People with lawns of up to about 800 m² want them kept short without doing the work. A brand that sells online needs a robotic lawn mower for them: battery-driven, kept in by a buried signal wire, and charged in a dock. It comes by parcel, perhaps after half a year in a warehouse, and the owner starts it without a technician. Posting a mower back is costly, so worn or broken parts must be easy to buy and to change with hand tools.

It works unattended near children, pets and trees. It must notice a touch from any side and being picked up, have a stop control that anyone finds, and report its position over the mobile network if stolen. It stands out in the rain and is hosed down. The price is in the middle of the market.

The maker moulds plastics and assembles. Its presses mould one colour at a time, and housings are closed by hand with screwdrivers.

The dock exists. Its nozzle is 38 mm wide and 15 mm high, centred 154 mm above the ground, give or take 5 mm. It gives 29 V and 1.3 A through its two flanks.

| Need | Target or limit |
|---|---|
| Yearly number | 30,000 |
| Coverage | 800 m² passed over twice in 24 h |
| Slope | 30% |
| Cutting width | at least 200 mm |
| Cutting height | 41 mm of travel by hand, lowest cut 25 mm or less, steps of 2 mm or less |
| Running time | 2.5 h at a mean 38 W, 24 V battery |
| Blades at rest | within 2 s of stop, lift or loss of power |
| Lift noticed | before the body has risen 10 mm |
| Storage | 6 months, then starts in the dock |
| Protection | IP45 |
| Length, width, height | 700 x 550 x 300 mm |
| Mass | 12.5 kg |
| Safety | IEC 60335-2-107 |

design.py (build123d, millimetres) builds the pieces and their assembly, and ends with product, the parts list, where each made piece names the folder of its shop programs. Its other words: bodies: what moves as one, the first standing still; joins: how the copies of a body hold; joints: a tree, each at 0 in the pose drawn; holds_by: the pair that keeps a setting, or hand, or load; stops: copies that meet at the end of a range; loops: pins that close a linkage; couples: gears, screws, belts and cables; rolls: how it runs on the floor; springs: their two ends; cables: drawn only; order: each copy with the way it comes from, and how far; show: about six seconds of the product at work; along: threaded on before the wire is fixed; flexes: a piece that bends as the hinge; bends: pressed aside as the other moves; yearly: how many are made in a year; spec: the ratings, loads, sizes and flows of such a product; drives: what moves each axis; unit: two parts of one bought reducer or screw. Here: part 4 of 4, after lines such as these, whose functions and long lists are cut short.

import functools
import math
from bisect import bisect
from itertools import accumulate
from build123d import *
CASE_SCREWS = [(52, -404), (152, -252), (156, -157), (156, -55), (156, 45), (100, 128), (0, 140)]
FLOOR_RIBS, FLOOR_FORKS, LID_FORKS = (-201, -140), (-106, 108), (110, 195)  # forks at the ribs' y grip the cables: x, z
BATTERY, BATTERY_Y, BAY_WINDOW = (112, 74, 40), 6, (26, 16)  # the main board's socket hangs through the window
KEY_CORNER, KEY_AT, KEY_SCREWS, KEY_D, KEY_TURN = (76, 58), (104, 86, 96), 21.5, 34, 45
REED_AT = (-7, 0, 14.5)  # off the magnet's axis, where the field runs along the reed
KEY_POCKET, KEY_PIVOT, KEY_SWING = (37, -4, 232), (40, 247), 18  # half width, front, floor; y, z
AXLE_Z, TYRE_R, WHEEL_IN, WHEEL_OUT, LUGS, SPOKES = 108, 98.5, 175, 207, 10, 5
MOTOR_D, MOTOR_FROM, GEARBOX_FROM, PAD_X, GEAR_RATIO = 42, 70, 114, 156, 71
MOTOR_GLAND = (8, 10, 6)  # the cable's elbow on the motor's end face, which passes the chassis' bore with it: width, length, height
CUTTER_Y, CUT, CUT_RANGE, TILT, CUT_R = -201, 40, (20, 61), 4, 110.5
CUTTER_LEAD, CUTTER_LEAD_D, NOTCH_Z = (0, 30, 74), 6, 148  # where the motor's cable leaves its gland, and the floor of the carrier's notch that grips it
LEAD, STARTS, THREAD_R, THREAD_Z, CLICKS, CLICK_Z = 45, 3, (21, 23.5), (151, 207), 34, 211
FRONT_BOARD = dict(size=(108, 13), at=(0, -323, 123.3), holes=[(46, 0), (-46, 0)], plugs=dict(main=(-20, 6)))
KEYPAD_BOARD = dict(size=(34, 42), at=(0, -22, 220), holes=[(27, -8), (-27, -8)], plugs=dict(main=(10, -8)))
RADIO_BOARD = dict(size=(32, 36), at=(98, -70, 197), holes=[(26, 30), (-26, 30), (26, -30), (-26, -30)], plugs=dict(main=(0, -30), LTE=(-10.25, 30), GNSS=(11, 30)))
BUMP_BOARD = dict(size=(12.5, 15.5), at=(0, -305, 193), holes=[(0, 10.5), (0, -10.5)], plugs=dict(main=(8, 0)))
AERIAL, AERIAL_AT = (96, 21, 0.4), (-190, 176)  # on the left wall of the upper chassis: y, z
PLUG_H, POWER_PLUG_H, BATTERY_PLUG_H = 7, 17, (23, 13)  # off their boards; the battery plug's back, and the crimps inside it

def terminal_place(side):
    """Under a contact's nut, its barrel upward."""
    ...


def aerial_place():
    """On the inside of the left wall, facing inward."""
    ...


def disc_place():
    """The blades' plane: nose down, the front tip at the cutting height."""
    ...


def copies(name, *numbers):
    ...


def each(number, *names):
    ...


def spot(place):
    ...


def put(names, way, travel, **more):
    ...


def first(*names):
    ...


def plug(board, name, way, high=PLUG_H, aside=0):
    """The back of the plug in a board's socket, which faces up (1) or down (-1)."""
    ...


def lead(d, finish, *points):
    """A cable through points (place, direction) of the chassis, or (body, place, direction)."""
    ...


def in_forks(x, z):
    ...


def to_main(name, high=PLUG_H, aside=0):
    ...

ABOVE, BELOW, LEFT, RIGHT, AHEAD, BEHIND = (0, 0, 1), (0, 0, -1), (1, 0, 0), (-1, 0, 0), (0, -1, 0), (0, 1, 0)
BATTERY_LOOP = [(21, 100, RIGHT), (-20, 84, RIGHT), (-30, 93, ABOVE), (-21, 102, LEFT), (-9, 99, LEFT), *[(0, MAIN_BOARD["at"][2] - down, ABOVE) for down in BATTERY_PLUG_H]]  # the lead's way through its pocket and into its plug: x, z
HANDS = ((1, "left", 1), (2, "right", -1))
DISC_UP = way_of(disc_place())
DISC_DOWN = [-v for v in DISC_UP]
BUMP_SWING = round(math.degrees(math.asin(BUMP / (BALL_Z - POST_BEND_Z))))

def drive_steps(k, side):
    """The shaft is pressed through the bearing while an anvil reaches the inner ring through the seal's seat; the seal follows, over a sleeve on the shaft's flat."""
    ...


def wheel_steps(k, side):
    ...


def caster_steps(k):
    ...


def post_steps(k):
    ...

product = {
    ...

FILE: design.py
    # Rails: PACK, 24 V from the battery (6S, 25.2 V full; 4 Ah; 10 A fuse beside its socket); VM, 9 A at most, from PACK through a transistor that only the safety key's reed turns on;
    #   DOCK, 29 V 1.3 A from the charging contacts, into a BQ24610 charger (1.1 A, then 25.2 V) that needs no controller and also wakes a flat pack;
    #   from VM: 3.3 V 0.5 A and 12 V 10 mA on the main board, and 3.8 V 2 A on the radio board, behind a 1 A fuse.
    # Battery: two 1.5 mm2 wires and the thermistor's, in a keyed Mini-Fit Plus plug of 13 A a contact. It is plugged in from below with the pack held aside; the slack lies in the bay's pocket.
    # Wheel motors (2 A peak, cut at 3): an L6234 each, plugs left and right, cable 3 x 0.34 + 5 x 0.14 mm2 for phases and Hall sensors.
    # Cutter motor (5 A peak, cut at 7.5): a bridge of six 60 V transistors of low gate charge behind the brake relay, its shunt read by an INA180, plug cutter, cable 3 x 0.75 + 5 x 0.14 mm2.
    # Loop coils and front lift sensors: front board, plug front. Collision sensor under the shell's magnet: collision board, plug bump. Rear lift, tilt and frost sensors: main board.
    # Modem and satellite receiver: radio board, plug radio, and two coaxial leads to the aerial. Lamps and the STOP key's two Hall switches: keypad board, plug keypad. Reed switch: plug key.
    # Braking is electrical. Either STOP channel, a reset by the watchdog or a dead controller shorts the wheel motors' windings and drops the relay; so does pulling the key, for the relay.
    #   At rest the relay parts the cutter motor from its bridge and shorts it through two 1 ohm resistors, which stops the disc in 1.4 s.
    # The leads of the upper chassis each have a loop with which it lifts 200, so that they are plugged into the main board in the open.
    "cables": [
        *[lead(d, finish, ((36 - 3 * k, BATTERY_Y - BATTERY[1] / 2, 100), AHEAD), *[((x, 3 * k - 45.5, z), way) for x, z, way in BATTERY_LOOP])
          for k, (d, finish) in enumerate(((2.6, "red rubber"), (2.6, "black rubber"), (1.4, "white rubber")))],
        *[lead(5, "black rubber", *[((side * (MOTOR_FROM - MOTOR_GLAND[2] / 2), y, AXLE_Z), BEHIND) for y in (0, MOTOR_D / 2 - 2)], ((side * 76, 40, 130), (side * 0.3, 0, 1)),
               ((side * 84, 30, 154), (side * 0.05, -0.7, 0.7)), ((side * 75, 10, 167), (-side, -0.8, 0)), to_main(hand, POWER_PLUG_H))
          for k, hand, side in HANDS],
        lead(CUTTER_LEAD_D, "black rubber", ("carrier", spot(disc_place() * Pos(*CUTTER_LEAD)), ABOVE), ("carrier", (0, CUTTER_Y + 28.5, 146.5), ABOVE), ("carrier", (0, CUTTER_Y + 47, 165), BEHIND),
             ((25, -130, 167), LEFT), ((54, -98, 171), BEHIND), ((25, -62, 172), RIGHT), ((0, -84, 169), AHEAD), to_main("cutter", POWER_PLUG_H)),
        lead(4, "grey rubber", (plug(FRONT_BOARD, "main", 1), ABOVE), ((-32, -305, 147), (-1, 1, 0)), ((-72, -254, 126), (-0.6, 0.7, -0.4)), *in_forks(*FLOOR_FORKS),
             ((-112, -70, 134), (0, 1, 0.3)), ((-116, 4, 140), BEHIND), ((-88, 48, 150), (1, 0.55, 0.1)), ((-42, 59, 154), LEFT), to_main("front")),
        *[lead(2, finish, (spot(terminal_place(side) * Pos(11.5, 0, 1.8)), ABOVE), ((side * 28 - 5, -332, 175 + side), (-0.6, 1, 0)), ((-50, -282 + 2 * side, 176), (-0.6, 0.8, 0.1)), ((-96, -240 + 2 * side, 188), (-0.5, 0.8, 0.1)),
               *in_forks(side - LID_FORKS[0], LID_FORKS[1]), ((-124 + side, -80, 186), BEHIND), ((-122 + side, -22, 182 + side), BEHIND), ((-100, 2 - side, 182 + 1.2 * side), LEFT), ((-76, -24, 180 + 1.2 * side), AHEAD),
               ((-61 + 1.5 * side, -70, 166), AHEAD), to_main("charge", POWER_PLUG_H, 1.5 * side))
          for side, finish in ((1, "red rubber"), (-1, "black rubber"))],
        lead(4, "grey rubber", (plug(BUMP_BOARD, "main", -1), BELOW), ((20, -294, 171), (1, 0.9, 0)), ((84, -248, 184), (0.7, 0.7, 0.2)), *in_forks(*LID_FORKS),
             ((122, -100, 168), (0.1, 1, -0.5)), ((126, -50, 146), BEHIND), ((108, -12, 180), (-0.5, 0.7, 0.3)), ((66, 4, 192), RIGHT), ((42, -22, 192), AHEAD), ((20, -42, 190), RIGHT), ((2, -20, 180), BEHIND),
             ((48, 44, 156), BEHIND), to_main("bump")),
        lead(4, "grey rubber", (plug(KEYPAD_BOARD, "main", -1), BELOW), ((-8, -36, 198), (-1, -0.5, 0)), ((-44, -40, 194), RIGHT), ((-64, -8, 190), BEHIND), ((-62, 70, 180), BEHIND), ((-32, 100, 172), LEFT),
             ((0, 74, 155), AHEAD), to_main("keypad")),
        lead(4, "grey rubber", (plug(RADIO_BOARD, "main", -1), BELOW), ((98, -56, 173), AHEAD), ((76, -84, 182), RIGHT), ((56, -56, 182), BEHIND), ((66, 20, 176), BEHIND), ((68, 80, 170), BEHIND), ((47, 100, 164), RIGHT),
             ((26, 74, 155), AHEAD), to_main("radio")),
        *[lead(1.2, "black rubber", (spot(aerial_place() * Pos(AERIAL[0] / 2, 4 * side, 1.2)), BEHIND), (plug(RADIO_BOARD, name, -1, 2), BEHIND)) for name, side in (("LTE", 1), ("GNSS", -1))],
        lead(2.5, "black rubber", (spot(Pos(*KEY_AT) * Pos(*REED_AT) * Pos(-11.5, 0, 3)), RIGHT), ((70, 78, 128), ABOVE), ((72, 56, 150), AHEAD), ((66, 20, 152), AHEAD), ((52, -4, 152), AHEAD), ((58, -21, 150), (0.3, -1, 0)), to_main("key"))],
    "order": [
        first("Lower chassis-1"),
        *[step for k, hand, side in HANDS for step in caster_steps(k) + drive_steps(k, side)],
        put("Key holder-1", BELOW, 40), put(copies("Holder screw", 1, 2), BELOW, 40), put("Key switch-1", ABOVE, 50),
        put(each(1, "Main board", "Front board"), ABOVE, 40), put(copies("Lower board screw", *range(1, 11)), ABOVE, 40), put(copies("Guide rod", 1, 2), ABOVE, 60),
        {"group": "cutter unit", "steps": [
            first("Motor carrier-1"), put("Cutter O-ring-1", ABOVE, 120), put(each(1, "Cutter stator", "Cutter rotor"), (0, 0, 1), 120), put(copies("Cutter screw", 1, 2, 3), DISC_DOWN, 20), put("Height nut-1", ABOVE, 20), put(copies("Nut screw", 1, 2, 3), ABOVE, 20)]},
        put("@cutter unit", ABOVE, 160), put("Height screw-1", ABOVE, 45, lead=LEAD, at=[0, CUTTER_Y, 0]), put("Dial O-ring-1", ABOVE, 35), put("Sealing cord-1", ABOVE, 30),
        {"group": "keys", "steps": [first("Start key-1"), put(copies("Stop magnet", 1, 2), BELOW, 15), put("Stop key-1", ABOVE, 30), put(copies("Stop key screw", 1, 2), BELOW, 25)]},
        {"group": "upper chassis", "steps": [
            first("Upper chassis-1"), *[put(copies(name, 1, 2), AHEAD, 70) for name in ("Contact insert", "Contact O-ring", "Charging contact", "Contact screw")],
            *[{"put": copies(name, 1, 2), "path": [[0, 14, 0], [0, 0, -40]]} for name in ("Ring terminal", "Contact nut")], {"put": ["Aerial-1"], "path": [[-10, 0, 0], [0, 0, -60]]},
            put(each(1, "Keypad board", "Collision board", "Radio board"), BELOW, 90), put(copies("Upper board screw", *range(1, 9)), BELOW, 90),
            put("Detent spring-1", BELOW, 80), put(copies("Detent screw", 1, 2), BELOW, 80), put("Detent spring-2", ABOVE, 35), put(copies("Detent screw", 3, 4), ABOVE, 35),
            put("@keys", ABOVE, 35), put("Key pin-1", LEFT, 25), put("Key pin-2", RIGHT, 25), put(copies("Light pipe", 1, 2, 3, 4), ABOVE, 40), put(each(1, "Vent", "Overlay", "Scale cover"), ABOVE, 40)]},
        put("@upper chassis", ABOVE, 120), put(copies("Case screw", *range(1, 2 * len(CASE_SCREWS))), ABOVE, 90), put("Dial clip-1", AHEAD, 60),
        {"group": "dial", "steps": [first("Dial-1"), put("Dial ring-1", BELOW, 20)]}, put("@dial", ABOVE, 35),
        *[step for k in (1, 2, 3, 4) for step in post_steps(k)],
        {"group": "battery", "steps": [first("Battery-1"), put("Battery pad-1", ABOVE, 10)]}, put("@battery", BELOW, 65), put("Hatch seal-1", BELOW, 20), put("Hatch-1", BELOW, 25), put(copies("Hatch screw", 1, 2, 3, 4), BELOW, 25),
        put("Felt seal-1", BELOW, 50), put("Felt cover-1", BELOW, 50), put(copies("Felt screw", 1, 2, 3), BELOW, 50), put("Disc hub-1", DISC_DOWN, 20), put("Hub screw-1", DISC_DOWN, 20),
        {"group": "disc", "steps": [first("Disc-1"), put(copies("Blade insert", 1, 2, 3), DISC_UP, 15), put(copies("Blade", 1, 2, 3), DISC_DOWN, 10), put(copies("Blade screw", 1, 2, 3), DISC_DOWN, 20)]},
        put("@disc", DISC_DOWN, 25), put(copies("Disc screw", 1, 2, 3), DISC_DOWN, 25),
        *[step for k, hand, side in HANDS for step in wheel_steps(k, side)],
        {"group": "safety key", "steps": [first("Safety key-1"), put("Key magnet-1", ABOVE, 10), put("Key washer-1", ABOVE, 20)]},
        put("@safety key", BELOW, 45, turn={"at": list(KEY_AT), "axis": list(ABOVE), "angle": KEY_TURN}),
        {"group": "shell", "steps": [
            first("Shell-1"), put(copies("Socket", 1, 2, 3, 4), ABOVE, 35), put("Shell magnet-1", BELOW, 30), put("Nose stop-1", BELOW, 30), put("Nose stop screw-1", BELOW, 30),
            put(each(1, "Cover", "Trim"), ABOVE, 90), put(copies("Cover screw", *range(1, 13)), BELOW, 30), put("Rear panel-1", BELOW, 60), put(copies("Panel screw", 1, 2, 3, 4), BELOW, 30)]},
        put("@shell", ABOVE, 230)],
    "show": [
        {"move": {"dial": 120}, "seconds": 0.8}, {"move": {"cutter": -720}, "seconds": 0.6}, {"move": {"roll": 500, "cutter": -3600}, "seconds": 2, "steady": True},
        {"move": {"front left bump": -BUMP_SWING, "cutter": -3960}, "seconds": 0.3}, {"move": {"front left bump": 0, "left swivel": 180, "right swivel": 180, "cutter": -4680}, "seconds": 0.6},
        {"move": {"roll": 200, "cutter": -6480}, "seconds": 1.2, "steady": True}, {"move": {"stop key": -KEY_SWING, "cutter": -6840}, "seconds": 0.5}],
    "spec": {"size": [500, 630, 262], "grams": 11000,
             "ip": 45,
             "volts": 24, "watts": 38, "run_hours": 2.5, "work": [{"drive": "dial", "by": "hand", "out": "height", "travel": CUT_RANGE[1] - CUT_RANGE[0]}]}}
